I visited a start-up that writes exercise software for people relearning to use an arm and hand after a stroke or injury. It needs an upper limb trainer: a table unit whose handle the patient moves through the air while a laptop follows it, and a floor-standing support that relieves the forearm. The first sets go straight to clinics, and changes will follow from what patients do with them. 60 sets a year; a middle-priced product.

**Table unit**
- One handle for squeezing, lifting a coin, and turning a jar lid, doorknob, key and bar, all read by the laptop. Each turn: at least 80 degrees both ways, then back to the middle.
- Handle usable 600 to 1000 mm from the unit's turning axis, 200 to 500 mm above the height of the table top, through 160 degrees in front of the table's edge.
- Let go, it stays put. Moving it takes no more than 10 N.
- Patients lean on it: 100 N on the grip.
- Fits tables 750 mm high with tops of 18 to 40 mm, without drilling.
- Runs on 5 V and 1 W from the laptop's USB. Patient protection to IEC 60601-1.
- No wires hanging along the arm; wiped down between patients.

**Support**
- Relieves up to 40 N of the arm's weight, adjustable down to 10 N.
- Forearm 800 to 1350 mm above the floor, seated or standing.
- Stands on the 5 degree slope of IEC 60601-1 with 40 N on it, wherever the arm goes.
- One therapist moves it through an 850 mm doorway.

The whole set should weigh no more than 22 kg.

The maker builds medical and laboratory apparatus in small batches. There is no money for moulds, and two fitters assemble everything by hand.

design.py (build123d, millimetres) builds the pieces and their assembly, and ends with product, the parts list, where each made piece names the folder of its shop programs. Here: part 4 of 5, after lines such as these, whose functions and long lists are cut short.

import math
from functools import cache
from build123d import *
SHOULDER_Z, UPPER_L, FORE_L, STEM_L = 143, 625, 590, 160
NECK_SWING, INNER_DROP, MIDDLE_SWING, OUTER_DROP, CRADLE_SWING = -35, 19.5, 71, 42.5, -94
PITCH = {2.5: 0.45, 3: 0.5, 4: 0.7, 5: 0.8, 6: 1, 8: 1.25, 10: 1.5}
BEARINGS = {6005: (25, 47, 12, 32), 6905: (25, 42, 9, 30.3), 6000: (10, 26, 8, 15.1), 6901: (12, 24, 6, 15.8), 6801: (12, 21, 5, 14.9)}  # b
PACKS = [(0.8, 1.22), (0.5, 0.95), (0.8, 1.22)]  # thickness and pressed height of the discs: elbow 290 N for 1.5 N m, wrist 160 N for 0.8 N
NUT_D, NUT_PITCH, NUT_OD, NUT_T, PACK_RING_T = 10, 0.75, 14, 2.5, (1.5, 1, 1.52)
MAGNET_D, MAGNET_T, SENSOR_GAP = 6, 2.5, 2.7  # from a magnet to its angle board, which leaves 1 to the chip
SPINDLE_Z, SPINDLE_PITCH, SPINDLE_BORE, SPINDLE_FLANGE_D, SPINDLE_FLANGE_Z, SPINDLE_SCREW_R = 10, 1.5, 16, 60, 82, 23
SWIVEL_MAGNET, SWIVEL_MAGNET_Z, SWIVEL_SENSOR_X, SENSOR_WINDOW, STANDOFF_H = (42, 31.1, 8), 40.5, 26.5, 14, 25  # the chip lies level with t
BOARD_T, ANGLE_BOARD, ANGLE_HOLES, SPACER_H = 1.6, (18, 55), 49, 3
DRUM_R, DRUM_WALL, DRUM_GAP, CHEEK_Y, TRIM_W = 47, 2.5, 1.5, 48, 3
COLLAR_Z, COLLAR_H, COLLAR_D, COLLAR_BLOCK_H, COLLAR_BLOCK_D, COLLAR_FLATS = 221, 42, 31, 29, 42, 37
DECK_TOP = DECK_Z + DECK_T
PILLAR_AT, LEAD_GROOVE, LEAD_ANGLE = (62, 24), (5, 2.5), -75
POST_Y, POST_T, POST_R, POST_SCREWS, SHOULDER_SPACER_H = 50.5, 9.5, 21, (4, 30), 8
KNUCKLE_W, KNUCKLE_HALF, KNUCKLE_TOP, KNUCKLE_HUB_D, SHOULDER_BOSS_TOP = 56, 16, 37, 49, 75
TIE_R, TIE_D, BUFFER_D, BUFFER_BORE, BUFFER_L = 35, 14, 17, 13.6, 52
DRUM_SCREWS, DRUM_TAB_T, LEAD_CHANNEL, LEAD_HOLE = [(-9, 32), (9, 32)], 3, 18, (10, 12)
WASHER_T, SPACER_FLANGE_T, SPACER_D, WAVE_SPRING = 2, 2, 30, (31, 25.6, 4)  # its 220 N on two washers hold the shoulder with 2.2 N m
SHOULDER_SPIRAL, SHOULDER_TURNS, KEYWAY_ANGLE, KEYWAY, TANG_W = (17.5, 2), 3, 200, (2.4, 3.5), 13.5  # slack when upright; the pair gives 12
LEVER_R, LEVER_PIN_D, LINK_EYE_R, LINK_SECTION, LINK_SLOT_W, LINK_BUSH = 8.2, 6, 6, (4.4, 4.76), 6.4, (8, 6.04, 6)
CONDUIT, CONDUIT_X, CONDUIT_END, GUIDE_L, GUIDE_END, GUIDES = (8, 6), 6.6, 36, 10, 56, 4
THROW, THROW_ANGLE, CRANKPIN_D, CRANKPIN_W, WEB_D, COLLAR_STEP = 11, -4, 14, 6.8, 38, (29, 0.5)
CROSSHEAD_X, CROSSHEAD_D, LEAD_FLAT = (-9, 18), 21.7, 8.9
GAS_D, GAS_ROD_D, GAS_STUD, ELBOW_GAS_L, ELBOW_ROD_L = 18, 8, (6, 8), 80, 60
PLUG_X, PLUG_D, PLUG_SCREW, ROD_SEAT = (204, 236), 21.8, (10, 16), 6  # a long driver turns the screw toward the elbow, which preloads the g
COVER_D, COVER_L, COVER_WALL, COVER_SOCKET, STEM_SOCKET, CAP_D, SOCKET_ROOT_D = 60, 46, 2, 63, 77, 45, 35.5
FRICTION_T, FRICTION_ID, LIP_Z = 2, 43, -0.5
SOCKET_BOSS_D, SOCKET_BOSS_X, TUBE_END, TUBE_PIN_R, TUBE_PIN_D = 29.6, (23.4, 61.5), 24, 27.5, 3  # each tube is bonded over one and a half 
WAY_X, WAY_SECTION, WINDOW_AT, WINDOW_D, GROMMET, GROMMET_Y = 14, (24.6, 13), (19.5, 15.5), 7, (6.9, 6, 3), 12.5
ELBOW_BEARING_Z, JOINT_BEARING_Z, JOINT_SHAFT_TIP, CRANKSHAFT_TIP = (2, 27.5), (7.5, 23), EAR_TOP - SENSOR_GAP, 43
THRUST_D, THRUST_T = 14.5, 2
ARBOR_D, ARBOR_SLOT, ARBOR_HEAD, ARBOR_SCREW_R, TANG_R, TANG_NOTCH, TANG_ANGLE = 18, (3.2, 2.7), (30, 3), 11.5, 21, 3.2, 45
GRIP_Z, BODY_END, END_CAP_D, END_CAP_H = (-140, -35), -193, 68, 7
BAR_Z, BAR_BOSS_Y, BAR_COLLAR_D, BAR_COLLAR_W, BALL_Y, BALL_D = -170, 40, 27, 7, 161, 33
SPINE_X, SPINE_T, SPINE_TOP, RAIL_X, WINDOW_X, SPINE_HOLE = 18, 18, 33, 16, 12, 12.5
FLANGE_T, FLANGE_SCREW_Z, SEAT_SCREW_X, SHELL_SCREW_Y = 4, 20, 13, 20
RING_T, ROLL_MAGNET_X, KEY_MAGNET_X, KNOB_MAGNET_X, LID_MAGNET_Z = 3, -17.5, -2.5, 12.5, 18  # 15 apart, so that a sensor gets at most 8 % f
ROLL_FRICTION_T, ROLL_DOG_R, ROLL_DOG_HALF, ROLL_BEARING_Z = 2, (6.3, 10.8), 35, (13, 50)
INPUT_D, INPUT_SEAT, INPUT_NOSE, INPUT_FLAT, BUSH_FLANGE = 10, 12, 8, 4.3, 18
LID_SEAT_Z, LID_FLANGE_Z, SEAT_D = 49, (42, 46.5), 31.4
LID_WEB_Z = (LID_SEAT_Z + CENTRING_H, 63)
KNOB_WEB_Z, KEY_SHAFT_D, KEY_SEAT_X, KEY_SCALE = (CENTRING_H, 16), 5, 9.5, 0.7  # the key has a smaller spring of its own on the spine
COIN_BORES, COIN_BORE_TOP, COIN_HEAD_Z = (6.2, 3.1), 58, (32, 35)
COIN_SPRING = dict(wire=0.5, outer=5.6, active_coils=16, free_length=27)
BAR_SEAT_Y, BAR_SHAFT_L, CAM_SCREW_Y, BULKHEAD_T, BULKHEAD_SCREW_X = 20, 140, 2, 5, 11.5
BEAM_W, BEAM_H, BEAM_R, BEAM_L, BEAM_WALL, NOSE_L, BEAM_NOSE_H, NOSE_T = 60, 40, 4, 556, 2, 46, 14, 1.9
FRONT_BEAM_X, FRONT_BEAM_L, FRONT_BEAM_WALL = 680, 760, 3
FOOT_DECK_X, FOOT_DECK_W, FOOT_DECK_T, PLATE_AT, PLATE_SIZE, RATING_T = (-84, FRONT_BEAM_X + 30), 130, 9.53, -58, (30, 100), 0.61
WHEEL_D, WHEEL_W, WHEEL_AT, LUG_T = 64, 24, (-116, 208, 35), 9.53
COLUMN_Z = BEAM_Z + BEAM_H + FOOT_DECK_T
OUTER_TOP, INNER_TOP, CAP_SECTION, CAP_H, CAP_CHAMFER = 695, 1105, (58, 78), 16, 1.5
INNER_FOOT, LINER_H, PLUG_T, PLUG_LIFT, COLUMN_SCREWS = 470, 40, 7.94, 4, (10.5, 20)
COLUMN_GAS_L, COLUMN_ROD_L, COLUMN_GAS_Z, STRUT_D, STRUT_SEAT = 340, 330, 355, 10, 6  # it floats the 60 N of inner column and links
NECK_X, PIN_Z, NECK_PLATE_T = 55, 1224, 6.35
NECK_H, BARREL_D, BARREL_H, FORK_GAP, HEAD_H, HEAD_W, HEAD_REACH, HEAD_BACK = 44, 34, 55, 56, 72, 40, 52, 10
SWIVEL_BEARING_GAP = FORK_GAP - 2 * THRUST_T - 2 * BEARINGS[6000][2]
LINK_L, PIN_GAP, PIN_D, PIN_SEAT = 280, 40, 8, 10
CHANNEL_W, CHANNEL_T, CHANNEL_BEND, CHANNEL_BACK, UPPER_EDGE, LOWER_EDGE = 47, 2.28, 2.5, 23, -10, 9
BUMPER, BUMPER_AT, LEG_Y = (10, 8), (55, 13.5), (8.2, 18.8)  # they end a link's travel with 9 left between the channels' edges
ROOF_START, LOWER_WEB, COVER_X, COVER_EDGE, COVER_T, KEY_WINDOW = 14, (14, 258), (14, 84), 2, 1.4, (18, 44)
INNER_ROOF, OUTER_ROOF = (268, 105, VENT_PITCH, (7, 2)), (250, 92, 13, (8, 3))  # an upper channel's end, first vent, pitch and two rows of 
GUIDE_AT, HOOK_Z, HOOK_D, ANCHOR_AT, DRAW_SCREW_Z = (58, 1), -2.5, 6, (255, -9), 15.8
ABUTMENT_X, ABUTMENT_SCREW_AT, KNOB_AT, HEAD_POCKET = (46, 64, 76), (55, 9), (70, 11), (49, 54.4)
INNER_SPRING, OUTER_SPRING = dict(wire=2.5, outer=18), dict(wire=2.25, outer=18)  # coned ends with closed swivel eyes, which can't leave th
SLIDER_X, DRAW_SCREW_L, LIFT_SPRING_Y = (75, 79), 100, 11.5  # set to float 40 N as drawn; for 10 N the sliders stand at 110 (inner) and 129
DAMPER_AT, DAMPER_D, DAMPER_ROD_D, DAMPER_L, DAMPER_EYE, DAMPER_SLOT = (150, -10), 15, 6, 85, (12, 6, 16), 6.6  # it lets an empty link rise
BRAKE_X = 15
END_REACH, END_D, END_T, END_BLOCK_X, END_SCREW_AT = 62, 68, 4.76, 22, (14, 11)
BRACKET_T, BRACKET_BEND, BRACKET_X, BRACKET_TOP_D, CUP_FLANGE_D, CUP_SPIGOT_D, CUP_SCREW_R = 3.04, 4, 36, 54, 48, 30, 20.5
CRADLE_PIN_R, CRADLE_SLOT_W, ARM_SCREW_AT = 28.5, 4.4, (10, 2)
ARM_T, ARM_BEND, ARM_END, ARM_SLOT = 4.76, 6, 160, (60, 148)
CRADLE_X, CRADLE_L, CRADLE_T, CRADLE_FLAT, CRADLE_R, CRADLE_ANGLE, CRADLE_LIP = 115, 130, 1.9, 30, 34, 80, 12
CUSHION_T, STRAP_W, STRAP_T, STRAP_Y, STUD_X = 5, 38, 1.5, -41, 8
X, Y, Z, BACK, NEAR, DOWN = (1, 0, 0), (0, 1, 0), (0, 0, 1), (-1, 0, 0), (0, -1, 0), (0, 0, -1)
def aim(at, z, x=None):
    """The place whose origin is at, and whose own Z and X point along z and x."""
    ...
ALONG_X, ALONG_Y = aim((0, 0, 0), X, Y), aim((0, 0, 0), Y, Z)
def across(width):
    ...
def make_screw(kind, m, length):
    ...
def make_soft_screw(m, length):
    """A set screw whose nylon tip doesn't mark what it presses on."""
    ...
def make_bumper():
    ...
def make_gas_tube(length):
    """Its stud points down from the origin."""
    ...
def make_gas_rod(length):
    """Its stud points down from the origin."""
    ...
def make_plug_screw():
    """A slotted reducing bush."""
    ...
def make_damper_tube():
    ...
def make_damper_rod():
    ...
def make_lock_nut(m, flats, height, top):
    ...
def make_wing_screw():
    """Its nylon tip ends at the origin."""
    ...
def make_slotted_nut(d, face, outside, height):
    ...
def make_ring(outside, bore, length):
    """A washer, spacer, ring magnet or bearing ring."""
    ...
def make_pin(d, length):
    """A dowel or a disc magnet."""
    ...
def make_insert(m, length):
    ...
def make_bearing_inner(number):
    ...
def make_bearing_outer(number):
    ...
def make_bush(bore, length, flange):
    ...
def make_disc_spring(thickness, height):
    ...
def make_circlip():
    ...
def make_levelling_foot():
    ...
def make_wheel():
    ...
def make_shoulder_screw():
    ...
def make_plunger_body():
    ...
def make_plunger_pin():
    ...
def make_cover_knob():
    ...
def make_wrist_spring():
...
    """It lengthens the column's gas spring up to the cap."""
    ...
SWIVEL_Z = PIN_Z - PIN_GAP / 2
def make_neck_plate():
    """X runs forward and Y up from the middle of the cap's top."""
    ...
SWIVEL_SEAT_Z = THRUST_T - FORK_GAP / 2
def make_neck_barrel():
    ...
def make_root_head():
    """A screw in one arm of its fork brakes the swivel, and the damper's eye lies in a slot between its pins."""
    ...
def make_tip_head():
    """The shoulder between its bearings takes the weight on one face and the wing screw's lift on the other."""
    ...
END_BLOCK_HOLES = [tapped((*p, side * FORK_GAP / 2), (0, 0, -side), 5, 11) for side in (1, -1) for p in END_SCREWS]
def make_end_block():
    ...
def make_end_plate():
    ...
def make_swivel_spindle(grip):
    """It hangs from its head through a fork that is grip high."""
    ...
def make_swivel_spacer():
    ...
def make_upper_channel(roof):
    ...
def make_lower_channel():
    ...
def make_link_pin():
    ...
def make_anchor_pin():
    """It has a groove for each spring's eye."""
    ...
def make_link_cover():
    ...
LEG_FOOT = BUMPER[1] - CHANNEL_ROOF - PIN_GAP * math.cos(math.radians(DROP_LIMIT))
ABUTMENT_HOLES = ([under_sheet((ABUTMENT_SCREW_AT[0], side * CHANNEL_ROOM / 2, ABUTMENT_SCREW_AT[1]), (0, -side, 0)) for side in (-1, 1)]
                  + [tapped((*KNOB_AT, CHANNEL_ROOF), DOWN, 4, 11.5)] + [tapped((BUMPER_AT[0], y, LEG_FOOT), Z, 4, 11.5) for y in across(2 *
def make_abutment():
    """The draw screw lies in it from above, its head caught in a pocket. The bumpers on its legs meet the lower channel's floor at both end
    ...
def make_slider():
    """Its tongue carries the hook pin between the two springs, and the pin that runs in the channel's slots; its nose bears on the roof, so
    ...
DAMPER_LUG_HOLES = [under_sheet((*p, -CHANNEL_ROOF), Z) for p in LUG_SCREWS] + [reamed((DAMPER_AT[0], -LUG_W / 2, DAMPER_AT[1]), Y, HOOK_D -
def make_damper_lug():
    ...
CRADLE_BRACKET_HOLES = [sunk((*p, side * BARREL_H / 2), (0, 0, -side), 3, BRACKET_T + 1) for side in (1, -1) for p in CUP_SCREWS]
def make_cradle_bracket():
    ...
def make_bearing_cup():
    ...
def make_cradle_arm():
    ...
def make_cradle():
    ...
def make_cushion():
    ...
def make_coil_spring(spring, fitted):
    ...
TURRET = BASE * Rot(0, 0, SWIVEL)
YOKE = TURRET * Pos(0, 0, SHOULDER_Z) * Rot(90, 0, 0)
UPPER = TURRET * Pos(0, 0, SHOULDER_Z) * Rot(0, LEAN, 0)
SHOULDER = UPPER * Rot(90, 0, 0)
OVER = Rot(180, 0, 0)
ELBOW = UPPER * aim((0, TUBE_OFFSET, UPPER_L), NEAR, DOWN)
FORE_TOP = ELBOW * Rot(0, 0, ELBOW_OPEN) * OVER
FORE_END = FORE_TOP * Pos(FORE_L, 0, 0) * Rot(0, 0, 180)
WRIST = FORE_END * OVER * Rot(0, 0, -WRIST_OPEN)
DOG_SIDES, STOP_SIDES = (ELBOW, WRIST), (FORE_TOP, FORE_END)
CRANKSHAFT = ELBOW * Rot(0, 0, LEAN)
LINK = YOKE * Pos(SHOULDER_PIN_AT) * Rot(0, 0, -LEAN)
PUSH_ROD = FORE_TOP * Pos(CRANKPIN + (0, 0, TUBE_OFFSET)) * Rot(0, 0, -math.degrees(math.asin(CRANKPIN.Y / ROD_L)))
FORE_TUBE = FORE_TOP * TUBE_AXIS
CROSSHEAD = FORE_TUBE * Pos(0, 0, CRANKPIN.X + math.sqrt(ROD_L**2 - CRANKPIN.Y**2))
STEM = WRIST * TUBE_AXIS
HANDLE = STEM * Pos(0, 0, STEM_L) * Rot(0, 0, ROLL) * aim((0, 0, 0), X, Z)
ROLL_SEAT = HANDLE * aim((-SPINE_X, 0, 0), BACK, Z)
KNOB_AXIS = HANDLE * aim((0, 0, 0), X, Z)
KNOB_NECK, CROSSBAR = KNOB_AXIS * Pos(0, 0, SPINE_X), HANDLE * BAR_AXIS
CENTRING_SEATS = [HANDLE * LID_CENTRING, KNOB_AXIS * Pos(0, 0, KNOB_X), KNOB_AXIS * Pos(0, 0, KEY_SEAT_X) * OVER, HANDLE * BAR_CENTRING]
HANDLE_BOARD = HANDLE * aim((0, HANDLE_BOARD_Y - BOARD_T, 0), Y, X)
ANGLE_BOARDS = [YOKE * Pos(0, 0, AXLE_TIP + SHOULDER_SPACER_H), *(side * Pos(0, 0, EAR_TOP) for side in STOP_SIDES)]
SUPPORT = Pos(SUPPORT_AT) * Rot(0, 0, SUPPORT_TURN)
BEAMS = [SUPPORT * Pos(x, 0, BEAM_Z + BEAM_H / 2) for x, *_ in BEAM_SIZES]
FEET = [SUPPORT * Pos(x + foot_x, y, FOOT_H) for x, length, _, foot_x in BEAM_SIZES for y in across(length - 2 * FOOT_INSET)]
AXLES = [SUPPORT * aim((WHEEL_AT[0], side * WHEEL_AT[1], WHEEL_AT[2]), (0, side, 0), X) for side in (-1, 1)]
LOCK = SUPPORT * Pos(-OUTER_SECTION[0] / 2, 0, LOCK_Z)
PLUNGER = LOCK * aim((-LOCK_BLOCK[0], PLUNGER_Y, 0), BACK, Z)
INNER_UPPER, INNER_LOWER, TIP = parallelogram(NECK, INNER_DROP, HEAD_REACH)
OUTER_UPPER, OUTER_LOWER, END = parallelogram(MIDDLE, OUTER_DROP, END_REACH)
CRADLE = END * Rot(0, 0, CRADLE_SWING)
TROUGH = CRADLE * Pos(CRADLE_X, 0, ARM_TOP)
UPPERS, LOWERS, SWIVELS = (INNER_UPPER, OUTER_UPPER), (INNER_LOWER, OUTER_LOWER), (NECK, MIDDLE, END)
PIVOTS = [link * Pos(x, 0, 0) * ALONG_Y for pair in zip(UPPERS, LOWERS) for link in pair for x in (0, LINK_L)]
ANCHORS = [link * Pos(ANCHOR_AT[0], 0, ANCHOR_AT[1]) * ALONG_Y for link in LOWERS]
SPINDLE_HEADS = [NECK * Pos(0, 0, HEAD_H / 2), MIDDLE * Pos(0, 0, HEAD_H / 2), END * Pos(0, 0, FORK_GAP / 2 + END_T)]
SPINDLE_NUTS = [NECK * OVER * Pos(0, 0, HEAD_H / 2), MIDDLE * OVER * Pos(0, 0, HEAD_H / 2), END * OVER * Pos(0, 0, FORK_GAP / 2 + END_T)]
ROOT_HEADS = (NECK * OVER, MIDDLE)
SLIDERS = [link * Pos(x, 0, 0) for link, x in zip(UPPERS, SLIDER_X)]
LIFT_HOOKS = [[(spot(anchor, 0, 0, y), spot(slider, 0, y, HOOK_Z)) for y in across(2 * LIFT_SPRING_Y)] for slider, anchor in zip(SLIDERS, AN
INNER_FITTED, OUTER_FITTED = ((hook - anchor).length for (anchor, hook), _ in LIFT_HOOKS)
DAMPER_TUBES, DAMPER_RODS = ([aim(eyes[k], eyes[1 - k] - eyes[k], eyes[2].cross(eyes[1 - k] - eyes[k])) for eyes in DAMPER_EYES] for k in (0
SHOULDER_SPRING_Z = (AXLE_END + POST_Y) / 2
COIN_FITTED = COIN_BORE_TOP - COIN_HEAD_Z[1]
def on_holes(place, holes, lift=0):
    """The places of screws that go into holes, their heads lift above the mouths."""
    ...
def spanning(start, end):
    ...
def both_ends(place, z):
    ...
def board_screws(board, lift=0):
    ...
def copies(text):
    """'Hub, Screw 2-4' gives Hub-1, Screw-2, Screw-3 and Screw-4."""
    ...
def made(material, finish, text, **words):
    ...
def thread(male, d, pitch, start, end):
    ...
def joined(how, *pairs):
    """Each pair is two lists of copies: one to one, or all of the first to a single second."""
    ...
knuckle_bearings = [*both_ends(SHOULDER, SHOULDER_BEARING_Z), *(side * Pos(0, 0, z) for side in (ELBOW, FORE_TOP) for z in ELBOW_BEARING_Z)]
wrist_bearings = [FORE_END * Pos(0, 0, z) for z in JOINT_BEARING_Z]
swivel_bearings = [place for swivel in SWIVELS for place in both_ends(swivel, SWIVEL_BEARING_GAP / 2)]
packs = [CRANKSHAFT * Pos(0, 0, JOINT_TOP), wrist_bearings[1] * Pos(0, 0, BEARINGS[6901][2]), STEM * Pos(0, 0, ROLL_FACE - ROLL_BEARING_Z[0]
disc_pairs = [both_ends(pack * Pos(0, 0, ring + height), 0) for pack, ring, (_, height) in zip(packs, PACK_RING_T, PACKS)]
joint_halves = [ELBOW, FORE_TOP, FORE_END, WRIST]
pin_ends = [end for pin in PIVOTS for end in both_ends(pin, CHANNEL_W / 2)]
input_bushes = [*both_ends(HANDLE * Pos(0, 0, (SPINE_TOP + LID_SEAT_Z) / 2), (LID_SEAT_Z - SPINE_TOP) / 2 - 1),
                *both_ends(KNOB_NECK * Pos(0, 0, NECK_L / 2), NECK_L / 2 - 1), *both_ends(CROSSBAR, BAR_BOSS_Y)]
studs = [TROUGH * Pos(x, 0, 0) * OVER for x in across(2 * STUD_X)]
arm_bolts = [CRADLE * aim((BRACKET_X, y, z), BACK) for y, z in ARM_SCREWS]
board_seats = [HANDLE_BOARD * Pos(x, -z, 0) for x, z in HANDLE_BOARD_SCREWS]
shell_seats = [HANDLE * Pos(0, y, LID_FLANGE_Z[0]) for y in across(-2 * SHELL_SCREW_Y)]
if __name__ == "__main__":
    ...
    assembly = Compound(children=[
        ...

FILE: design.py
        *[place * make_shoulder_washer() for place in both_ends(YOKE, KNUCKLE_W / 2)],  # Shoulder washer
        *[place * make_shoulder_spacer() for place in both_ends(YOKE * Rot(0, 0, KEYWAY_ANGLE), 0)],  # Shoulder spacer
        YOKE * Pos(0, 0, POST_Y) * make_ring(*WAVE_SPRING),  # Wave spring-1
        *[YOKE * Pos(0, 0, z) * make_shoulder_spring() for z in across(-2 * SHOULDER_SPRING_Z)],  # Shoulder spring
        *[place * make_ring(5, 2.7, SHOULDER_SPACER_H) for place in board_screws(ANGLE_BOARDS[0], -SHOULDER_SPACER_H)],  # Sensor spacer
        *[place * make_angle_board() for place in ANGLE_BOARDS],  # Angle board
        *[place * make_screw("pan", 2.5, 14) for place in board_screws(ANGLE_BOARDS[0], BOARD_T)],  # Long sensor screw
        YOKE * Pos(TIE_AT) * make_tie_rod(),  # Tie rod-1
        YOKE * Pos(*TIE_AT, -BUFFER_L / 2) * make_buffer(),  # Buffer-1
        *[place * make_screw("button", 5, 20) for place in both_ends(YOKE * Pos(TIE_AT), POST_Y + POST_T)],  # Tie screw
        TURRET * make_turret_shell(),  # Turret shell-1
        *[YOKE * Pos(0, 0, z) * make_cheek_trim() for z in (CHEEK_Y, -CHEEK_Y - TRIM_W)],  # Cheek trim
        *[TURRET * Pos(PILLAR_AT[0], y, DECK_TOP + 4) * make_screw("cap", 4, 10) for y in across(2 * PILLAR_AT[1])],  # Turret screw

        SHOULDER * make_shoulder_knuckle(),  # Shoulder knuckle-1
        *[place * make_bearing_outer(6905) for place in knuckle_bearings],  # 6905 outer ring
        *[place * make_bearing_inner(6905) for place in knuckle_bearings],  # 6905 inner ring
        SHOULDER * Pos(0, TUBE_PIN_R, KNUCKLE_W / 2) * OVER * make_pin(TUBE_PIN_D, 18),  # Knuckle pin-1
        SHOULDER * Pos(CRANK_AT) * make_crank_rod(),  # Crank rod-1
        SHOULDER * make_magnet_arm(),  # Magnet arm-1
        SHOULDER * Pos(*CRANK_AT, CRANK_ROD_Z[1] + MAGNET_ARM_T) * make_screw("button", 4, 10),  # Magnet arm screw-1
        SHOULDER * make_drum_half(1),  # Near drum half-1
        SHOULDER * make_drum_half(-1),  # Far drum half-1
        *[place * make_screw("sunk", 3, 8) for place in on_holes(SHOULDER, DRUM_HOLES[1] + DRUM_HOLES[-1], DRUM_TAB_T)],  # Drum screw
        UPPER * make_drum_socket(),  # Drum socket-1
        UPPER * Rot(0, 0, 180) * make_tube(UPPER_TUBE_Z, notched=True),  # Upper tube-1
        UPPER * Pos(CONDUIT_X, 0, CONDUIT_END) * make_conduit(),  # Conduit-1
        *[UPPER * Pos(0, 0, GUIDE_END + k * (UPPER_L - 2 * GUIDE_END) / (GUIDES - 1)) * make_link_guide() for k in range(GUIDES)],  # Link guide
        LINK * make_balance_link(),  # Balance link-1
        *[LINK * Pos(0, y, -LINK_BUSH[2] / 2) * make_ring(*LINK_BUSH) for y in (0, UPPER_L)],  # Eye bush
        UPPER * Pos(0, 0, COLLAR_Z) * make_collar(),  # Collar-1
        *[place * make_insert(5, 5) for place in on_holes(UPPER * Pos(0, 0, COLLAR_Z), COLLAR_HOLES)],  # Collar insert
        *[place * make_soft_screw(5, 6) for place in on_holes(UPPER * Pos(0, 0, COLLAR_Z), COLLAR_HOLES)],  # Collar screw
        *[place * make_pin(MAGNET_D, MAGNET_T) for place in (SHOULDER * Pos(0, 0, SHOULDER_MAGNET_Z), *(shaft * Pos(0, 0, -JOINT_SHAFT_TIP) for shaft in (CRANKSHAFT, WRIST)))],  # Joint magnet

        ELBOW * make_upper_knuckle(),  # Upper knuckle-1
        FORE_TOP * make_fore_knuckle(),  # Fore knuckle-1
        CRANKSHAFT * make_crankshaft(),  # Crankshaft-1
        CRANKSHAFT * Pos(*ELBOW_PIN_AT, CRANKSHAFT_SHOULDER - ELBOW_PIN_L) * make_pin(LEVER_PIN_D, ELBOW_PIN_L),  # Elbow pin-1
        PUSH_ROD * make_push_rod(),  # Push rod-1
        CROSSHEAD * make_crosshead(),  # Crosshead-1
        CROSSHEAD * Pos(0, -8, 0) * ALONG_Y * make_pin(LEVER_PIN_D, 16),  # Crosshead pin-1
        CROSSHEAD * Pos(0, 0, CROSSHEAD_X[1]) * make_gas_tube(ELBOW_GAS_L),  # Elbow spring tube-1
        FORE_TUBE * Pos(0, 0, PLUG_X[0] + ROD_SEAT) * OVER * make_gas_rod(ELBOW_ROD_L),  # Elbow spring rod-1
        FORE_TUBE * make_spring_plug(),  # Spring plug-1
        FORE_TUBE * Pos(0, 0, PLUG_X[0] + ROD_SEAT) * make_plug_screw(),  # Plug screw-1
        WRIST * make_shaft_knuckle(),  # Shaft knuckle-1
        WRIST * make_joint_shaft(),  # Joint shaft-1
        *[place * make_screw("cap", 3, 8) for place in on_holes(WRIST, ARBOR_SCREW_HOLES, ARBOR_HEAD[1])],  # Arbor screw
        WRIST * make_wrist_spring(),  # Wrist spring-1
        FORE_END * make_bearing_knuckle(),  # Bearing knuckle-1
        *[place * make_bearing_outer(6901) for place in wrist_bearings],  # 6901 outer ring
        *[place * make_bearing_inner(6901) for place in wrist_bearings],  # 6901 inner ring
        wrist_bearings[0] * Pos(0, 0, BEARINGS[6901][2]) * make_joint_spacer(),  # Joint spacer-1
        *[side * Pos(0, 0, -FRICTION_T / 2) * make_friction_ring() for side in DOG_SIDES],  # Friction ring
        packs[0] * make_pack_ring(COLLAR_STEP[0], PACK_RING_T[0]),  # Elbow pack ring-1
        packs[1] * make_pack_ring(THRUST_D, PACK_RING_T[1]),  # Wrist pack ring-1
        packs[2] * make_roll_pack_ring(),  # Roll pack ring-1
        *[place * make_disc_spring(*PACKS[0]) for place in disc_pairs[0]],  # Elbow disc
        *[place * make_disc_spring(*PACKS[1]) for place in disc_pairs[1]],  # Wrist disc
        *[place * make_disc_spring(*PACKS[2]) for place in disc_pairs[2]],  # Roll disc
        *[pack * Pos(0, 0, ring + 2 * height) * make_slotted_nut(NUT_D, NUT_OD - 1, NUT_OD, NUT_T) for pack, ring, (_, height) in zip(packs, PACK_RING_T, PACKS)],  # Friction nut
        *[place * make_screw("pan", 2.5, 6) for board in ANGLE_BOARDS[1:] for place in board_screws(board, BOARD_T)],  # Sensor screw
        *[half * make_joint_cover() for half in joint_halves],  # Joint cover
        *[half * make_joint_socket(COVER_SOCKET) for half in joint_halves[:3]],  # Joint socket
        WRIST * make_joint_socket(STEM_SOCKET),  # Stem cover-1
        *[half * Pos(TUBE_PIN_R, 0, TUBE_PIN_Z) * make_pin(TUBE_PIN_D, 6) for half in joint_halves],  # Tube pin
        *[half * Pos(WINDOW_AT[0], GROMMET_Y, WINDOW_AT[1]) * ALONG_Y * make_ring(*GROMMET) for half in joint_halves],  # Lead grommet
        *[half * make_joint_cap() for half in joint_halves],  # Joint cap
        FORE_TUBE * make_tube(FORE_TUBE_Z, notched=True),  # Forearm tube-1

        STEM * make_stem(),  # Stem-1
        STEM * make_roll_shaft(),  # Roll shaft-1
        STEM * Pos(0, 0, STEM_SOCKET) * make_roll_washer(),  # Roll washer-1
        packs[2] * OVER * make_inner_roll_washer(),  # Inner roll washer-1
        ROLL_SEAT * make_roll_housing(),  # Roll housing-1
        *[ROLL_SEAT * Pos(0, 0, z) * make_bearing_outer(6801) for z in ROLL_BEARING_Z],  # 6801 outer ring
        *[ROLL_SEAT * Pos(0, 0, z) * make_bearing_inner(6801) for z in ROLL_BEARING_Z],  # 6801 inner ring
        ROLL_SEAT * Pos(0, 0, ROLL_BEARING_Z[0] + BEARINGS[6801][2]) * make_roll_spacer(),  # Roll spacer-1
        *[place * make_ring(12, INPUT_NOSE, RING_T) for place in (STEM * Pos(0, 0, STEM_TIP - RING_T), HANDLE * Pos(0, 0, LID_MAGNET_Z), KNOB_AXIS * Pos(0, 0, KNOB_MAGNET_X))],  # Ring magnet
        HANDLE * make_spine(),  # Spine-1
        *[seat * Pos(x, 0, FLANGE_T) * make_screw("cap", 4, 10) for seat in (ROLL_SEAT, KNOB_NECK) for x in across(2 * FLANGE_SCREW_Z)],  # Flange screw
        HANDLE_BOARD * make_handle_board(),  # Handle board-1
        *[seat * Pos(0, 0, BOARD_T) * make_ring(5, 2.7, SPACER_H) for seat in board_seats],  # Board spacer
        *[seat * OVER * make_screw("pan", 2.5, 8) for seat in board_seats],  # Board screw
        HANDLE * make_lid_seat(),  # Lid seat-1
        *[HANDLE * Pos(x, 0, SPINE_TOP + 6) * make_screw("cap", 3, 12) for x in across(2 * SEAT_SCREW_X)],  # Seat screw
        *[place * make_bush(INPUT_D, 7, BUSH_FLANGE) for place in input_bushes],  # Input bush
        *[CENTRING_SEATS[k] * make_centring_spring() for k in (0, 1, 3)],  # Centring spring
        *[HANDLE * Rot(0, 0, turn) * make_handle_shell() for turn in (0, 180)],  # Handle shell
        *[seat * make_insert(3, 5) for seat in shell_seats],  # Handle insert
        *[seat * Pos(0, 0, LID_FLANGE_Z[1] - LID_FLANGE_Z[0]) * make_screw("cap", 3, 8) for seat in shell_seats],  # Handle screw
        HANDLE * make_grip_core(),  # Grip core-1
        HANDLE * make_bladder(),  # Grip bladder-1
        HANDLE * Pos(0, 0, GRIP_Z[0]) * make_grip_sleeve(),  # Grip sleeve-1
        HANDLE * make_lower_body(),  # Lower body-1
        *[HANDLE * Pos(x, 0, GRIP_Z[0] - BULKHEAD_T) * OVER * make_screw("cap", 4, 12) for x in across(2 * BULKHEAD_SCREW_X)],  # Body screw
        HANDLE * make_end_cap(),  # End cap-1
        HANDLE * make_lid_shaft(),  # Lid shaft-1
        HANDLE * make_lid(),  # Lid-1
        HANDLE * Pos(0, 0, LID_CLIP_Z) * make_circlip(),  # Lid clip-1
        HANDLE * Pos(0, 0, COIN_HEAD_Z[1]) * make_coil_spring(COIN_SPRING, COIN_FITTED),  # Coin spring-1
        HANDLE * make_coin_rod(),  # Coin rod-1
        HANDLE * Pos(0, 0, COIN_HEAD_Z[0] - MAGNET_T) * make_pin(MAGNET_D, MAGNET_T),  # Coin magnet-1
        HANDLE * make_coin(),  # Coin-1
        KNOB_NECK * make_knob_neck(),  # Knob neck-1
        KNOB_AXIS * make_knob_shaft(),  # Knob shaft-1
        CENTRING_SEATS[1] * make_doorknob(),  # Doorknob-1
        KNOB_AXIS * make_key_shaft(),  # Key shaft-1
        KNOB_AXIS * Pos(0, 0, KEY_MAGNET_X) * make_ring(10, KEY_SHAFT_D, RING_T),  # Key magnet-1
        CENTRING_SEATS[2] * make_key_seat(),  # Key seat-1
        CENTRING_SEATS[2] * make_centring_spring(KEY_SCALE),  # Key spring-1
        CENTRING_SEATS[2] * make_key_cam(),  # Key cam-1
        KNOB_AXIS * Pos(0, 0, KEY_X) * make_key(),  # Key-1
        CROSSBAR * make_crossbar_shaft(),  # Crossbar shaft-1
        CENTRING_SEATS[3] * make_crossbar_cam(),  # Crossbar cam-1
        on_holes(CENTRING_SEATS[3], CAM_HOLES)[0] * make_screw("cap", 4, 16),  # Cam screw-1
        CROSSBAR * Pos(0, 0, 6) * make_ring(15, INPUT_D, 5),  # Crossbar magnet-1
        *[end * make_crossbar_collar() for end in both_ends(CROSSBAR, 0)],  # Crossbar collar
        *[on_holes(end, BAR_COLLAR_HOLES, -1.2)[0] * make_screw("set", 4, 8) for end in both_ends(CROSSBAR, 0)],  # Crossbar set screw
        *[end * make_tube(BAR_GRIP_Y) for end in both_ends(CROSSBAR, 0)],  # Crossbar tube
        *[end * make_ball() for end in both_ends(CROSSBAR, BALL_Y)],  # Ball

        BEAMS[0] * make_foot_beam(),  # Foot beam-1
        BEAMS[1] * make_front_beam(),  # Front beam-1
        *[BEAMS[0] * Rot(0, 0, turn) * Pos(0, BEAM_L / 2, BEAM_NOSE_H - BEAM_H / 2) * make_beam_nose() for turn in (0, 180)],  # Beam nose
        *[BEAMS[1] * Rot(0, 0, turn) * Pos(0, (FRONT_BEAM_L - BEAM_H) / 2, 0) * Rot(-45, 0, 0) * make_beam_lid() for turn in (0, 180)],  # Beam lid
        *[foot * make_weld_boss() for foot in FEET],  # Foot boss
        *[foot * make_levelling_foot() for foot in FEET],  # Levelling foot
        SUPPORT * Pos(0, 0, COLUMN_Z - FOOT_DECK_T / 2) * make_foot_deck(),  # Foot deck-1
        SUPPORT * Pos(PLATE_AT, 0, COLUMN_Z) * make_rating_plate(),  # Rating plate-1
        *[SUPPORT * aim((WHEEL_AT[0], y, WHEEL_AT[2]), NEAR, X) * make_wheel_lug() for y in (LUG_T - WHEEL_AT[1], WHEEL_AT[1])],  # Wheel lug
        *[axle * Pos(0, 0, 0.5) * make_wheel() for axle in AXLES],  # Wheel
        *[axle * make_shoulder_screw() for axle in AXLES],  # Wheel axle
        SUPPORT * make_outer_column(),  # Outer column-1
        SUPPORT * Pos(0, 0, COLUMN_Z + PLUG_LIFT) * make_column_plug(),  # Column plug-1
        *[SUPPORT * Pos(*p, COLUMN_Z - FOOT_DECK_T) * OVER * make_screw("cap", 8, 25) for p in COLUMN_SCREW_PLACES],  # Column screw
        SUPPORT * Pos(0, 0, COLUMN_Z + PLUG_LIFT + PLUG_T) * make_gas_rod(COLUMN_ROD_L),  # Column spring rod-1
        SUPPORT * Pos(0, 0, STRUT_Z) * OVER * make_gas_tube(COLUMN_GAS_L),  # Column spring tube-1
        SUPPORT * Pos(0, 0, STRUT_Z) * make_column_strut(),  # Column strut-1
        LOCK * make_lock_block(),  # Lock block-1
        PLUNGER * make_plunger_body(),  # Plunger body-1
        PLUNGER * make_plunger_pin(),  # Plunger pin-1
        on_holes(LOCK, LOCK_BLOCK_HOLES)[1] * make_screw("cap", 6, 25),  # Column stop screw-1
        SUPPORT * Pos(0, 0, OUTER_TOP) * make_column_liner(),  # Column liner-1
        SUPPORT * make_inner_column(),  # Inner column-1
        SUPPORT * Pos(0, 0, INNER_FOOT) * make_column_glide(),  # Column glide-1
        SUPPORT * Pos(0, 0, INNER_TOP) * make_column_cap(),  # Column cap-1
        *[SUPPORT * aim((INNER_BACK, *p), BACK) * make_screw("button", 6, 12) for p in CAP_SCREWS],  # Cap screw
        *[SUPPORT * aim((0, y, INNER_TOP + CAP_H), NEAR, X) * make_neck_plate() for y in (NECK_PLATE_T - BARREL_D / 2, BARREL_D / 2)],  # Neck plate
        SUPPORT * Pos(NECK_X, 0, SWIVEL_Z) * make_neck_barrel(),  # Neck barrel-1

        *[place * make_bearing_outer(6000) for place in swivel_bearings],  # 6000 outer ring
        *[place * make_bearing_inner(6000) for place in swivel_bearings],  # 6000 inner ring
        *[swivel * Pos(0, 0, -SWIVEL_BEARING_GAP / 2) * make_swivel_spacer() for swivel in SWIVELS],  # Swivel spacer
        *[end * make_thrust_ring() for swivel in SWIVELS for end in both_ends(swivel, -SWIVEL_SEAT_Z)],  # Thrust ring
        *[place * make_swivel_spindle(HEAD_H) for place in SPINDLE_HEADS[:2]],  # Swivel spindle
        SPINDLE_HEADS[2] * make_swivel_spindle(FORK_GAP + 2 * END_T),  # Cradle spindle-1
        *[place * make_ring(16, 8.4, 1.6) for place in SPINDLE_NUTS],  # Spindle washer
        *[place * Pos(0, 0, 1.6) * make_lock_nut(8, 13, 6.8, 9.2) for place in SPINDLE_NUTS],  # Swivel nut
        ROOT_HEADS[0] * Pos(BRAKE_X, 0, BARREL_H / 2 + 8) * make_soft_screw(6, 8),  # Brake screw-1
        ROOT_HEADS[1] * Pos(BRAKE_X, 0, BARREL_H / 2) * make_wing_screw(),  # Wing screw-1
        *[root * make_root_head() for root in ROOT_HEADS],  # Root head
        TIP * make_tip_head(),  # Tip head-1
        END * make_end_block(),  # End block-1
        *[end * make_bush(PIN_D, 10, 15) for pivot in PIVOTS for end in both_ends(pivot, HEAD_W / 2)],  # Link bush
        INNER_UPPER * make_upper_channel(INNER_ROOF),  # Upper channel-1
        OUTER_UPPER * make_upper_channel(OUTER_ROOF),  # Outer upper channel-1
        *[link * make_lower_channel() for link in LOWERS],  # Lower channel
        *[pin * make_link_pin() for pin in PIVOTS],  # Link pin
        *[pin * make_anchor_pin() for pin in ANCHORS],  # Anchor pin
        *[end * make_ring(15, 5.3, 1) for end in pin_ends],  # Pin washer
        *[end * Pos(0, 0, 1) * make_screw("button", 5, 10) for end in pin_ends],  # Pin screw
        *[link * make_abutment() for link in UPPERS],  # Abutment
        *[place * make_screw("sunk", 4, 10) for link in UPPERS for place in on_holes(link, ABUTMENT_HOLES[:2], CHANNEL_T)],  # Abutment screw
        *[link * Pos(BUMPER_AT[0], y, LEG_FOOT - BUMPER[1]) * make_bumper() for link in UPPERS for y in across(2 * BUMPER_AT[1])],  # Bumper
        *[slider * make_slider() for slider in SLIDERS],  # Slider
        *[slider * Pos(0, -20, HOOK_Z) * ALONG_Y * make_pin(HOOK_D, 40) for slider in SLIDERS],  # Hook pin
        *[slider * Pos(GUIDE_AT[0], -25, GUIDE_AT[1]) * ALONG_Y * make_pin(HOOK_D, 50) for slider in SLIDERS],  # Slider pin
        *[link * aim((HEAD_POCKET[1], 0, DRAW_SCREW_Z), BACK) * make_screw("cap", 5, DRAW_SCREW_L) for link in UPPERS],  # Draw screw
        *[spanning(*hooks) * make_coil_spring(INNER_SPRING, INNER_FITTED) for hooks in LIFT_HOOKS[0]],  # Inner lift spring

        *[spanning(*hooks) * make_coil_spring(OUTER_SPRING, OUTER_FITTED) for hooks in LIFT_HOOKS[1]],  # Outer lift spring
        *[link * make_damper_lug() for link in LOWERS],  # Damper lug
        *[place * make_screw("sunk", 4, 10) for link in LOWERS for place in on_holes(link, DAMPER_LUG_HOLES[:2], CHANNEL_T)],  # Lug screw
        *[link * Pos(DAMPER_AT[0], -10, DAMPER_AT[1]) * ALONG_Y * make_pin(HOOK_D, 20) for link in LOWERS],  # Lug pin
        *[place * make_damper_tube() for place in DAMPER_TUBES],  # Damper tube
        *[place * make_damper_rod() for place in DAMPER_RODS],  # Damper rod
        *[root * Pos(HEAD_REACH, -HEAD_W / 2, 0) * ALONG_Y * make_pin(HOOK_D, HEAD_W) for root in ROOT_HEADS],  # Damper pin
        *[link * make_link_cover() for link in UPPERS],  # Link cover
        *[link * Pos(*KNOB_AT, CHANNEL_BACK + COVER_T) * make_cover_knob() for link in UPPERS],  # Cover knob
        *[place * make_end_plate() for place in both_ends(END, FORK_GAP / 2)],  # End plate
        *[place * make_screw("sunk", 5, 14) for place in on_holes(END, END_BLOCK_HOLES, END_T)],  # End plate screw
        END * Pos(-CRADLE_PIN_R, 0, -FORK_GAP / 2 - END_T) * make_pin(4, 8),  # Cradle stop pin-1
        CRADLE * make_cradle_bracket(),  # Cradle bracket-1
        *[place * make_bearing_cup() for place in both_ends(CRADLE, 0)],  # Bearing cup
        *[place * make_screw("sunk", 3, 8) for place in on_holes(CRADLE, CRADLE_BRACKET_HOLES)],  # Cup screw
        CRADLE * make_cradle_arm(),  # Cradle arm-1
        *[bolt * OVER * Pos(0, 0, BRACKET_T + ARM_T) * make_screw("cap", 5, 16) for bolt in arm_bolts],  # Arm screw
        TROUGH * make_cradle(),  # Cradle-1
        *[stud * Pos(0, 0, -CRADLE_T) * make_pin(5, 15) for stud in studs],  # Cradle stud
        *[stud * Pos(0, 0, ARM_T) * make_ring(10, 5.3, 1) for stud in studs],  # Stud washer
        *[place * make_lock_nut(5, 8, 4.7, 6.2) for place in arm_bolts + [stud * Pos(0, 0, ARM_T + 1) for stud in studs]],  # Lock nut
        TROUGH * make_cushion(),  # Cushion-1
        TROUGH * Pos(0, STRAP_Y, 0) * make_strap(),  # Strap-1
    ])

    WHITE, YELLOW, GREY, BLUE, BLACK = "white paint", "#f2b705 paint", "#8c8f94 paint", "#2f7fc1 paint", "black paint"
    STEEL, ALUMINIUM, STAINLESS, STRONG_ALUMINIUM = "mild steel S235", "aluminium 6061-T6", "stainless steel 303", "aluminium 7075-T6"
    standard = {
        "ISO4762 M3x8": "Arbor screw, Handle screw", "ISO4762 M3x12": "Seat screw", "ISO4762 M4x10": "Turret screw, Flange screw",
        "ISO4762 M4x12": "Body screw", "ISO4762 M4x16": "Cam screw", "ISO4762 M5x16": "Post screw, Arm screw", "ISO4762 M5x40": "Shaft screw", "ISO4762 M6x25": "Column stop screw",
        "ISO4762 M8x25": "Column screw", "ISO7380 M4x8": "Clip screw", "ISO7380 M4x10": "Magnet arm screw", "ISO7380 M5x10": "Pin screw", "ISO7380 M5x20": "Tie screw", "ISO7380 M6x12": "Cap screw",
        "ISO10642 M3x8": "Cup screw, Drum screw", "ISO10642 M4x10": "Abutment screw, Lug screw", "ISO10642 M4x16": "Shell screw", "ISO10642 M5x12": "Deck screw", "ISO10642 M5x14": "End plate screw",
        "ISO10642 M5x20": "Stop screw", "ISO10642 M6x14": "Hub screw",
        "ISO7045 M2.5x6": "Sensor screw", "ISO7045 M2.5x8": "Board screw", "ISO7045 M2.5x14": "Long sensor screw", "ISO7045 M3x6": "Standoff screw",
        "ISO4026 M4x8": "Crossbar set screw", "INSERT M5x5": "Collar insert",
        "ISO2338 3x6": "Tube pin", "ISO2338 3x18": "Knuckle pin", "ISO2338 4x8": "Cradle stop pin", "ISO2338 6x16": "Crosshead pin", "ISO2338 6x20": "Lug pin", "ISO2338 6x24": "Elbow pin",
        "ISO2338 6x40": "Hook pin, Damper pin", "ISO2338 6x50": "Slider pin", "ISO2338 6x70": "Shoulder pin", "ISO7040 M8": "Swivel nut", "ISO7040 M5": "Lock nut",
        "ISO7089 M5": "Stud washer", "ISO7089 M8": "Spindle washer", "INSERT M3x5": "Handle insert", "INSERT M4x8": "Shell insert",
        "STUD M5x15": "Cradle stud", "MAGNET 6x2.5": "Coin magnet", **{f"BEARING {n}": f"{n} inner ring, {n} outer ring" for n in BEARINGS if n != 6905}}
    big_bearing, damper = "deep groove ball bearing 6905 ZZ, 25 x 42 x 9, 4.5 kN static", "oil damper 6/15, stroke 60, flat eyes 6, 560 N at 30 mm/s both ways"
    elbow_spring, column_spring = "gas spring 8/18, stroke 40, undamped, 750 N, M6 studs", "gas spring 8/18, stroke 310, 60 N, M6 studs"
    units = {  # name: what is bought, material, finish, grams, threads
        "Clamp screw": ("star knob 50, M10x70 stud with thrust point DIN 6332", "steel", "black plastic", 75, thread(True, 10, 1.5, -8, -70)),
        "6905 outer ring": (big_bearing, "steel", "steel", 29),
        "6905 inner ring": (big_bearing, "steel", "steel", 13),
        "Eye bush": ("wrapped composite bush 6 x 8 x 6", "mild steel strip with sintered bronze and PTFE lining", "tin-plated steel", 0.99),
        "Elbow spring tube": (elbow_spring, "steel", "black paint", 62, thread(True, 6, 1, 0, -GAS_STUD[1])),
        "Elbow spring rod": (elbow_spring, "steel", "chrome", 26, thread(True, 6, 1, 0, -GAS_STUD[1])),
        "Plug screw": ("slotted reducing bush, M10 outside, M6 inside, 16 long", "steel", "zinc steel", 5, thread(True, 10, 1.5, 0, PLUG_SCREW[1]), thread(False, 6, 1, 0, PLUG_SCREW[1])),
        "Column spring tube": (column_spring, "steel", "black paint", 175, thread(True, 6, 1, 0, -GAS_STUD[1])),
        "Column spring rod": (column_spring, "steel", "chrome", 132, thread(True, 6, 1, 0, -GAS_STUD[1])),
        "Damper tube": (damper, "steel", "black paint", 52),
        "Damper rod": (damper, "steel", "chrome", 26),
        "Bumper": ("conical rubber bump stop 10 x 8, stud M4 x 10", "rubber", "black rubber", 2, thread(True, 4, 0.7, BUMPER[1], BUMPER[1] + 10)),
        "Wing screw": ("wing screw M6 x 12, DIN 316, with a nylon tip", "steel", "zinc steel", 11, thread(True, 6, 1, 1, 13)),
        "Brake screw": ("socket set screw M6 x 8 with a soft nylon tip", "steel", "zinc steel", 1, thread(True, 6, 1, 0, -7)),
        "Main board screw": ("pan head screw M3 x 16, nylon", "PA6", "white plastic", 0.19, thread(True, 3, 0.5, 0, -16)),
        "Lead clip": ("nylon cable clamp for a bundle of 3, with a hole for M4", "PA6", "black plastic", 0.4),
        "Lead grommet": ("nylon cable grommet for a hole of 7, bore 6 with rounded edges, 3 long", "PA6", "black plastic", 0.03),
        "Standoff": ("brass board pillar M3, 25 high, with a stud of 6", "brass", "brass", 5.3, thread(True, 3, 0.5, 0, -6), thread(False, 3, 0.5, STANDOFF_H, STANDOFF_H - 7)),
        "Sensor spacer": ("round spacer M2.5 x 8, bore 2.7, outside 5, nylon", "PA6", "white plastic", 0.13),
        "Joint magnet": ("disc magnet 6 x 2.5, magnetised across, neodymium", "neodymium", "nickel", 0.53),
        "Wave spring": ("crest-to-crest wave spring 31 x 25.6, 220 N at a height of 4", "spring steel", "steel", 2.5),
        "Shoulder spring": ("flat spiral torsion spring 17.5 x 2, 3 turns, with an eye, 6 N m a radian", "spring steel", "blackened steel", 120),
        "Draw screw": ("socket cap screw DIN 912, M5 x 100, fully threaded", "steel", "zinc steel", 14, thread(True, 5, 0.8, 0, -DRAW_SCREW_L)),
        "Collar screw": ("socket set screw M5 x 6 with a soft nylon tip", "steel", "zinc steel", 0.6, thread(True, 5, 0.8, 0, -5)),
        "Thrust pad": ("swivel thrust pad 40 for an M10 screw, snap-on", "PA6", "black plastic", 9),
        "USB socket": ("USB type B socket, angled, for a board", "steel", "nickel", 3),
        "USB-B plug": ("B plug of a USB 2.0 A-B lead, 0.5 m", "PVC", "#4f7fe0 plastic", 6),
        "USB-A plug": ("A plug of a USB 2.0 A-B lead, 0.5 m", "PVC", "#4f7fe0 plastic", 6),
        "Main board spacer": ("round spacer M3 x 10, bore 3.2, outside 6, nylon", "PA6", "white plastic", 0.23),
        "Board spacer": ("round spacer M2.5 x 3, bore 2.7, outside 5, nylon", "PA6", "white plastic", 0.05),
        "Swivel magnet": ("ring magnet 42 x 31 x 8, magnetised across, neodymium", "neodymium", "nickel", 38),
        "Ring magnet": ("ring magnet 12 x 8 x 3, magnetised across, neodymium", "neodymium", "nickel", 1.4),
        "Key magnet": ("ring magnet 10 x 5 x 3, magnetised across, neodymium", "neodymium", "nickel", 1.3),
        "Crossbar magnet": ("ring magnet 15 x 10 x 5, magnetised across, neodymium", "neodymium", "nickel", 3.7),
        "Spindle nut": ("shaft lock nut KM5, M25x1.5, self-locking", "steel", "blackened steel", 28, thread(False, 25, SPINDLE_PITCH, 0, 7)),
        "Friction nut": ("slotted round panel nut M10x0.75, 14 wide, 2.5 thick, brass", "brass", "brass", 1.5, thread(False, NUT_D, NUT_PITCH, 0, NUT_T)),
        "Elbow disc": ("disc spring DIN 2093 B, 20 x 10.2 x 0.8, 748 N", "spring steel", "blackened steel", 1.46),
        "Wrist disc": ("disc spring DIN 2093 C, 20 x 10.2 x 0.5, 254 N", "spring steel", "blackened steel", 0.91),
        "Roll disc": ("disc spring DIN 2093 B, 20 x 10.2 x 0.8, 748 N", "spring steel", "blackened steel", 1.46),
        "Wrist spring": ("flat spiral torsion spring 11.5 x 1, 5 turns, 1.8 N m", "spring steel", "blackened steel", 41),
        "Inner lift spring": ("extension spring with coned ends and swivel eyes, wire 2.5, outside 18, free length 124, 2.74 N/mm, initial tension 57 N, 310 N", "spring steel", "blackened steel", 79),
        "Outer lift spring": ("extension spring with coned ends and swivel eyes, wire 2.25, outside 18, free length 105, 1.9 N/mm, initial tension 23 N, 230 N", "spring steel", "blackened steel", 60),
        "Lid clip": ("shaft circlip DIN 471 10 x 1, groove 9.6 x 1.1", "spring steel", "blackened steel", 0.43),
        "Input bush": ("flanged plain bush 10 x 12 x 7, flange 18, plastic", "acetal (POM)", "dark grey plastic", 0.6),
        "Link bush": ("flanged plain bush 8 x 10 x 10, flange 15, plastic", "acetal (POM)", "dark grey plastic", 0.6),
        "Pin washer": ("large or penny washer ISO7093 M5, 15 x 1, zinc steel", "steel", "zinc steel", 1.2),
        "Grip bladder": ("air cuff bladder 52 x 44 x 87 with an elbow stub, 100 kPa", "silicone", "white plastic", 22),
        "Levelling foot": ("levelling foot, fixed base M10 x 30, base 30, 150 kg", "steel", "black plastic", 32, thread(True, 10, 1.5, 0, 30)),
        "Wheel": ("solid wheel 64 x 24, bore 8, plain bearing, polyurethane, 40 kg", "TPU", "#2f7fc1 plastic", 70),
        "Wheel axle": ("shoulder screw 8 x 25, M6, ISO 7379, 12.9", "steel", "blackened steel", 17, thread(True, 6, 1, -2.6, -11)),
        "Plunger body": ("index plunger M12x1.5, pin 6, travel 6, no rest position", "steel", "blackened steel", 20, thread(True, 12, 1.5, -1, -20)),
        "Plunger pin": ("index plunger M12x1.5, pin 6, travel 6, no rest position", "steel", "black plastic", 16),
        "Cover knob": ("round knob 16, M4x10 stud", "PA6", "black plastic", 4, thread(True, 4, 0.7, 0, -10)),
        "Strap": ("hook-and-loop strap 38 wide", "fabric", "black fabric", 14)}
    pieces = {
        **made("PA12", WHITE, "Base shell, Turret shell, Near drum half, Far drum half, Drum socket, Joint cover, Joint socket, Stem cover, Joint cap, Handle shell, Lower body, Knob neck, Doorknob, Key, Link cover"),
        **made("PA12", YELLOW, "Foot ring, Upper ring, Cheek trim, Collar, Lid, End cap, Ball"),
        **made("PA12", "white plastic", "Magnet arm, Link guide, Grip core, Lid seat, Key seat, Key cam, Crossbar cam"),
        **made("PA12", "black plastic", "Column liner, Column glide"),
        **made("acetal (POM)", "#f2b705 plastic", "Friction ring"),
        **made("acetal (POM)", "white plastic", "Shoulder washer, Roll washer, Inner roll washer, Joint spacer"),
        **made(ALUMINIUM, GREY, "Crossbar collar"),
        **made("rubber", "black rubber", "Table pad, Edge pad, Buffer"),
        **made("silicone", "#74777d rubber", "Grip sleeve"),
        **made("foam", "black foam", "Cushion"),
        **made("FR4", "green plastic", "Main board, Swivel board, Angle board, Handle board"),
        **made(ALUMINIUM, "aluminium", "Hub, Hub ring, Spindle spacer, Near post, Shoulder knuckle, Shoulder spacer, Conduit, Spring plug, Roll spacer, Spine, Column strut, Swivel spacer, Damper lug, Bearing cup"),
        **made(STRONG_ALUMINIUM, "aluminium", "Yoke deck, Far post, Shoulder shaft, Upper knuckle, Fore knuckle, Shaft knuckle, Bearing knuckle, Joint shaft, Slider"),
        **made(STRONG_ALUMINIUM, "anodised aluminium", "Crankshaft, Lid shaft, Knob shaft, Crossbar shaft"),
        **made(STRONG_ALUMINIUM, "polished aluminium", "Upper tube, Forearm tube, Roll housing, Stem"),
        **made(ALUMINIUM, WHITE, "Crossbar tube"),
        **made(ALUMINIUM, "black anodised aluminium", "Abutment"),
        **made(ALUMINIUM, BLUE, "Column cap, Neck plate, Neck barrel, Root head, Tip head, End block, End plate"),
        **made("aluminium 5052-H32", BLUE, "Upper channel, Outer upper channel, Lower channel, Cradle, Cradle bracket, Cradle arm"),
        **made("aluminium 5052-H32", "aluminium", "Rating plate"),
        **made("brass C360", "brass", "Coin"),
        **made("phosphor bronze", "bronze", "Push rod, Crosshead"),
        **made(STAINLESS, "stainless steel", "Spindle, Crank rod, Roll shaft, Thrust ring, Elbow pack ring, Wrist pack ring, Coin rod, Key shaft, Swivel spindle, Cradle spindle, Link pin, Anchor pin"),
        **made("stainless steel 304", "stainless steel", "Roll pack ring"),
        **made("alloy steel 42CrMo4", "blackened steel", "Tie rod"),  # bought quenched and tempered, 900 MPa at yield
        **made("structural steel S355", YELLOW, "Base plate, Clamp bracket"),
        **made(STEEL, YELLOW, "Clamp boss"),
        **made("structural steel S355", "blackened steel", "Stop plate, Balance link"),
        **made(STEEL, BLUE, "Foot beam, Front beam, Beam nose, Beam lid, Foot boss, Foot deck, Wheel lug"),
        **made(STEEL, BLACK, "Outer column, Column plug, Lock block, Inner column"),
        **made("spring steel", "steel", "Coin spring"),
        **made("spring steel", "steel", "Centring spring, Key spring", flexible=True),
        **{name: {"bought": bought, **({"finish": "zinc steel"} if bought.startswith("ISO") else {})} for bought, text in standard.items() for name in text.split(", ")},
        **{name: {"bought": bought, "material": material, "finish": finish, "grams": grams, "threads": threads} for name, (bought, material, finish, grams, *threads) in units.items()}}
    for name in ("Elbow disc", "Wrist disc", "Roll disc", "Wrist spring", "Lid clip"):
        pieces[name]["flexible"] = True
    pieces["Table"] = {"bought": "office table, 750 high, top 36 thick", "material": "MDF", "finish": "white paint", "prop": True}
    pieces["Clamp boss"]["folder"] = pieces["Foot boss"]["folder"] = "weld_boss"
    pieces["Coin"]["threads"] = [thread(False, COIN_THREAD, PITCH[COIN_THREAD], LID_WEB_Z[1], COIN_TOP)]
    pieces["Coin rod"]["threads"] = [thread(True, COIN_THREAD, PITCH[COIN_THREAD], LID_WEB_Z[1] - 1, COIN_TOP)]

    upper_channels = {1: "Upper channel", 2: "Outer upper channel"}

    def link_bodies(k, side):
        return {f"{side} upper": copies(f"{upper_channels[k]}, Link pin {4 * k - 3}-{4 * k - 2}, Pin washer {8 * k - 7}-{8 * k - 4}, Pin screw {8 * k - 7}-{8 * k - 4}, Abutment {k}, "
                                        f"Abutment screw {2 * k - 1}-{2 * k}, Bumper {2 * k - 1}-{2 * k}, Slider {k}, Hook pin {k}, Slider pin {k}, Draw screw {k}, Link cover {k}, Cover knob {k}"),
                f"{side} lower": copies(f"Lower channel {k}, Link pin {4 * k - 1}-{4 * k}, Pin washer {8 * k - 3}-{8 * k}, Pin screw {8 * k - 3}-{8 * k}, Anchor pin {k}, {side.title()} lift spring 1-2, "
                                        f"Damper lug {k}, Lug screw {2 * k - 1}-{2 * k}, Lug pin {k}"),
                f"{side} damper": copies(f"Damper tube {k}"),
                f"{side} damper rod": copies(f"Damper rod {k}")}

    def swivel_parts(k):
        return f"6000 inner ring {2 * k - 1}-{2 * k}, Swivel spacer {k}, Thrust ring {2 * k - 1}-{2 * k}, Spindle washer {k}, Swivel nut {k}"

    bodies = {
        "base": copies("Base plate"),  # with the table and with the support's foot and outer column, which stand apart from it
        **{f"clamp screw {k}": copies(f"Clamp screw {k}, Thrust pad {k}") for k in (1, 2)},
        "turret": copies("Spindle, Spindle spacer, Swivel magnet, Spindle nut, Stop plate, 6005 inner ring 1-2, Yoke deck, Deck screw 1-2, Stop screw 1-2, Near post, Far post, Post screw 1-4, "
                         "Shoulder shaft, Shaft screw 1-2, Shoulder pin, 6905 inner ring 1-2, Shoulder washer 1-2, Shoulder spacer 1-2, Wave spring, Shoulder spring 1-2, Tie rod, Buffer, Tie screw 1-2, "
                         "Angle board 1, Sensor spacer 1-2, Long sensor screw 1-2, Turret shell, Cheek trim 1-2, Turret screw 1-2"),
        "upper arm": copies("Shoulder knuckle, 6905 outer ring 1-4, Knuckle pin, Crank rod, Magnet arm, Magnet arm screw, Joint magnet 1, Near drum half, Far drum half, Drum screw 1-4, Drum socket, "
                            "Upper tube, Conduit, Link guide 1-4, Collar, Collar insert 1-2, Collar screw 1-2, Upper knuckle, Friction ring 1, Joint cover 1, Joint socket 1, Tube pin 1, Lead grommet 1, Joint cap 1"),
        "balance link": copies("Balance link, Eye bush 1-2"),
        "crankshaft": copies("Crankshaft, 6905 inner ring 3-6, Elbow pin, Elbow pack ring, Elbow disc 1-2, Friction nut 1, Joint magnet 2"),
        "push rod": copies("Push rod"),
        "crosshead": copies("Crosshead, Crosshead pin, Elbow spring tube"),
        "forearm": copies("Forearm tube, Fore knuckle, 6905 outer ring 5-6, Spring plug, Plug screw, Elbow spring rod, Bearing knuckle, 6901 outer ring 1-2, Joint spacer, Angle board 2-3, Sensor screw 1-4, "
                          "Joint cover 2-3, Joint socket 2-3, Tube pin 2-3, Lead grommet 2-3, Joint cap 2-3"),
        "stem": copies("Shaft knuckle, Joint shaft, Arbor screw 1-2, Friction ring 2, 6901 inner ring 1-2, Wrist spring, Wrist pack ring, Wrist disc 1-2, Friction nut 2-3, Joint magnet 3, Joint cover 4, "
                       "Stem cover, Tube pin 4, Lead grommet 4, Joint cap 4, Stem, Roll shaft, Roll washer, 6801 inner ring 1-2, Roll pack ring, Roll disc 1-2, Ring magnet 1"),
        "handle": copies("Spine, Roll housing, 6801 outer ring 1-2, Roll spacer, Inner roll washer, Flange screw 1-4, Handle board, Board spacer 1-4, Board screw 1-4, Lid seat, Seat screw 1-2, Input bush 1-6, "
                         "Centring spring 1-3, Key seat, Key spring, Handle shell 1-2, Handle insert 1-2, Handle screw 1-2, Grip core, Grip bladder, Grip sleeve, Lower body, Body screw 1-2, End cap, Knob neck"),
        "lid": copies("Lid, Lid shaft, Lid clip, Ring magnet 2, Coin spring"),
        "coin": copies("Coin, Coin rod, Coin magnet"),
        "doorknob": copies("Doorknob, Knob shaft, Ring magnet 3"),
        "key": copies("Key, Key shaft, Key cam, Key magnet"),
        "crossbar": copies("Crossbar shaft, Crossbar cam, Cam screw, Crossbar magnet, Crossbar collar 1-2, Crossbar set screw 1-2, Crossbar tube 1-2, Ball 1-2"),
        "left wheel": copies("Wheel 2"),
        "right wheel": copies("Wheel 1"),
        "lock pin": copies("Plunger pin"),
        "inner column": copies("Inner column, Column glide, Column cap, Cap screw 1-2, Neck plate 1-2, Neck barrel, 6000 outer ring 1-2, Column strut, Column spring tube"),
        "neck": copies(f"Root head 1, Link bush 1-2, Link bush 5-6, Damper pin 1, Swivel spindle 1, Brake screw, {swivel_parts(1)}"),
        **link_bodies(1, "inner"),
        "inner tip": copies("Tip head, Link bush 3-4, Link bush 7-8, 6000 outer ring 3-4"),
        "middle": copies(f"Root head 2, Link bush 9-10, Link bush 13-14, Damper pin 2, Swivel spindle 2, Wing screw, {swivel_parts(2)}"),
        **link_bodies(2, "outer"),
        "outer tip": copies(f"End block, Link bush 11-12, Link bush 15-16, End plate 1-2, End plate screw 1-4, Cradle stop pin, Cradle spindle, {swivel_parts(3)}"),
        "cradle": copies("Cradle bracket, Bearing cup 1-2, 6000 outer ring 5-6, Cup screw 1-8, Cradle arm, Arm screw 1-2, Cradle, Cradle stud 1-2, Stud washer 1-2, Lock nut 1-4, Cushion, Strap")}

    knuckles = "Upper knuckle, Fore knuckle, Bearing knuckle, Shaft knuckle"
    # The glue in the metal sockets is epoxy on etched faces. Every screw and nut that is neither a setting nor self-locking, the friction nuts and the plug screw take medium threadlocker, which is left out here
    joins = [
        *joined("weld", ("Base plate, Clamp boss 1-2", "Clamp bracket"), ("Beam nose 1-2, Foot boss 1-2, Wheel lug 1-2, Foot deck", "Foot beam"), ("Beam lid 1-2, Foot boss 3-4, Foot deck", "Front beam"),
                ("Column plug, Lock block", "Outer column"), ("Neck plate 1-2", "Column cap"), ("Neck plate 1-2", "Neck barrel")),
        *joined("rests", ("USB-A plug", "Table")),
        *joined("solder", ("USB socket", "Main board")),
        *joined("snap", ("Thrust pad 1-2", "Clamp screw 1-2"), ("Joint cap 1-4", "Joint cover 1-4"), ("Joint cover 1-4", "Joint socket 1-3, Stem cover"), ("End cap", "Lower body"), ("Lid clip", "Lid shaft")),
        *joined("glue", ("Table pad, Edge pad", "Base plate, Clamp bracket"), ("Upper ring", "Base shell"), ("Swivel magnet", "Spindle spacer"), ("Cheek trim 1-2", "Turret shell"),
                ("Crank rod, Upper tube", "Shoulder knuckle"), ("Drum socket, Upper knuckle, Link guide 1, Link guide 4", "Upper tube"), ("Link guide 1-4", "Conduit"),
                ("Joint magnet 1-3, Coin magnet", "Magnet arm, Crankshaft, Joint shaft, Coin rod"), ("Fore knuckle, Bearing knuckle, Spring plug", "Forearm tube"), ("Stem", "Shaft knuckle"),
                ("Joint socket 1-3, Stem cover", knuckles), ("Lead grommet 1-4", knuckles),
                ("Ring magnet 1-3, Key magnet, Crossbar magnet", "Roll shaft, Lid shaft, Knob shaft, Key shaft, Crossbar shaft"), ("Doorknob, Key, Key cam, Key seat", "Knob shaft, Key shaft, Key shaft, Spine"),
                ("Crossbar collar 1-2", "Crossbar tube 1-2"), ("Ball 1-2", "Crossbar tube 1-2"), ("Column liner, Column glide, Column strut", "Outer column, Inner column, Column cap"),
                ("Rating plate", "Foot deck"), ("Cushion, Strap", "Cradle")),
        *joined("press", ("USB-B plug", "USB socket")),  # the socket's springs hold it
        *joined("press", ("Shell insert 1-4", "Base shell"), ("Collar insert 1-2", "Collar"), ("Handle insert 1-2", "Handle shell 1-2")),  # knurled and melted in
        *joined("press", ("Cradle stud 1-2", "Cradle")),  # self-clinching
        # The bushes are sold a little larger than their reamed seats and are drawn at their nominal size
        *joined("press", ("6005 outer ring 1-2", "Hub"), ("Shoulder pin", "Far post"), ("6905 outer ring 1-2, Knuckle pin", "Shoulder knuckle"), ("Eye bush 1-2", "Balance link"),
                ("6905 outer ring 3-4", "Upper knuckle"), ("6905 outer ring 5-6", "Fore knuckle"), ("Crosshead pin", "Crosshead"),
                ("6901 outer ring 1-2", "Bearing knuckle"), ("Tube pin 1-4", knuckles),
                ("Roll shaft", "Stem"), ("Buffer", "Tie rod"), ("6801 outer ring 1-2", "Roll housing"), ("Input bush 1-2", "Lid seat"), ("Input bush 3-4", "Knob neck"), ("Input bush 5-6", "Lower body"),
                ("6000 outer ring 1-2", "Neck barrel"), ("6000 outer ring 3-4", "Tip head"), ("6000 outer ring 5-6", "Bearing cup 1-2"),
                ("Link bush 1-2, Link bush 5-6", "Root head 1"), ("Link bush 3-4, Link bush 7-8", "Tip head"), ("Link bush 9-10, Link bush 13-14", "Root head 2"), ("Link bush 11-12, Link bush 15-16", "End block"),
                ("Hook pin 1-2", "Slider 1-2"), ("Slider pin 1-2", "Slider 1-2"), ("Anchor pin 1-2", "Lower channel 1-2"), ("Lug pin 1-2", "Damper lug 1-2"), ("Damper pin 1-2", "Root head 1-2"),
                ("Cradle stop pin", "End plate 2"))]

    either = lambda limit: (-limit, limit)
    inputs = [("lid", "Centring spring-1", 1, "Lid, Lid seat"), ("doorknob", "Centring spring-2", 1, "Doorknob, Knob neck"), ("key", "Key spring-1", KEY_SCALE, "Key cam, Key seat"),
              ("crossbar", "Centring spring-3", 1, "Crossbar cam, Lower body")]
    links = [("inner", "neck", INNER_DROP), ("outer", "middle", OUTER_DROP)]
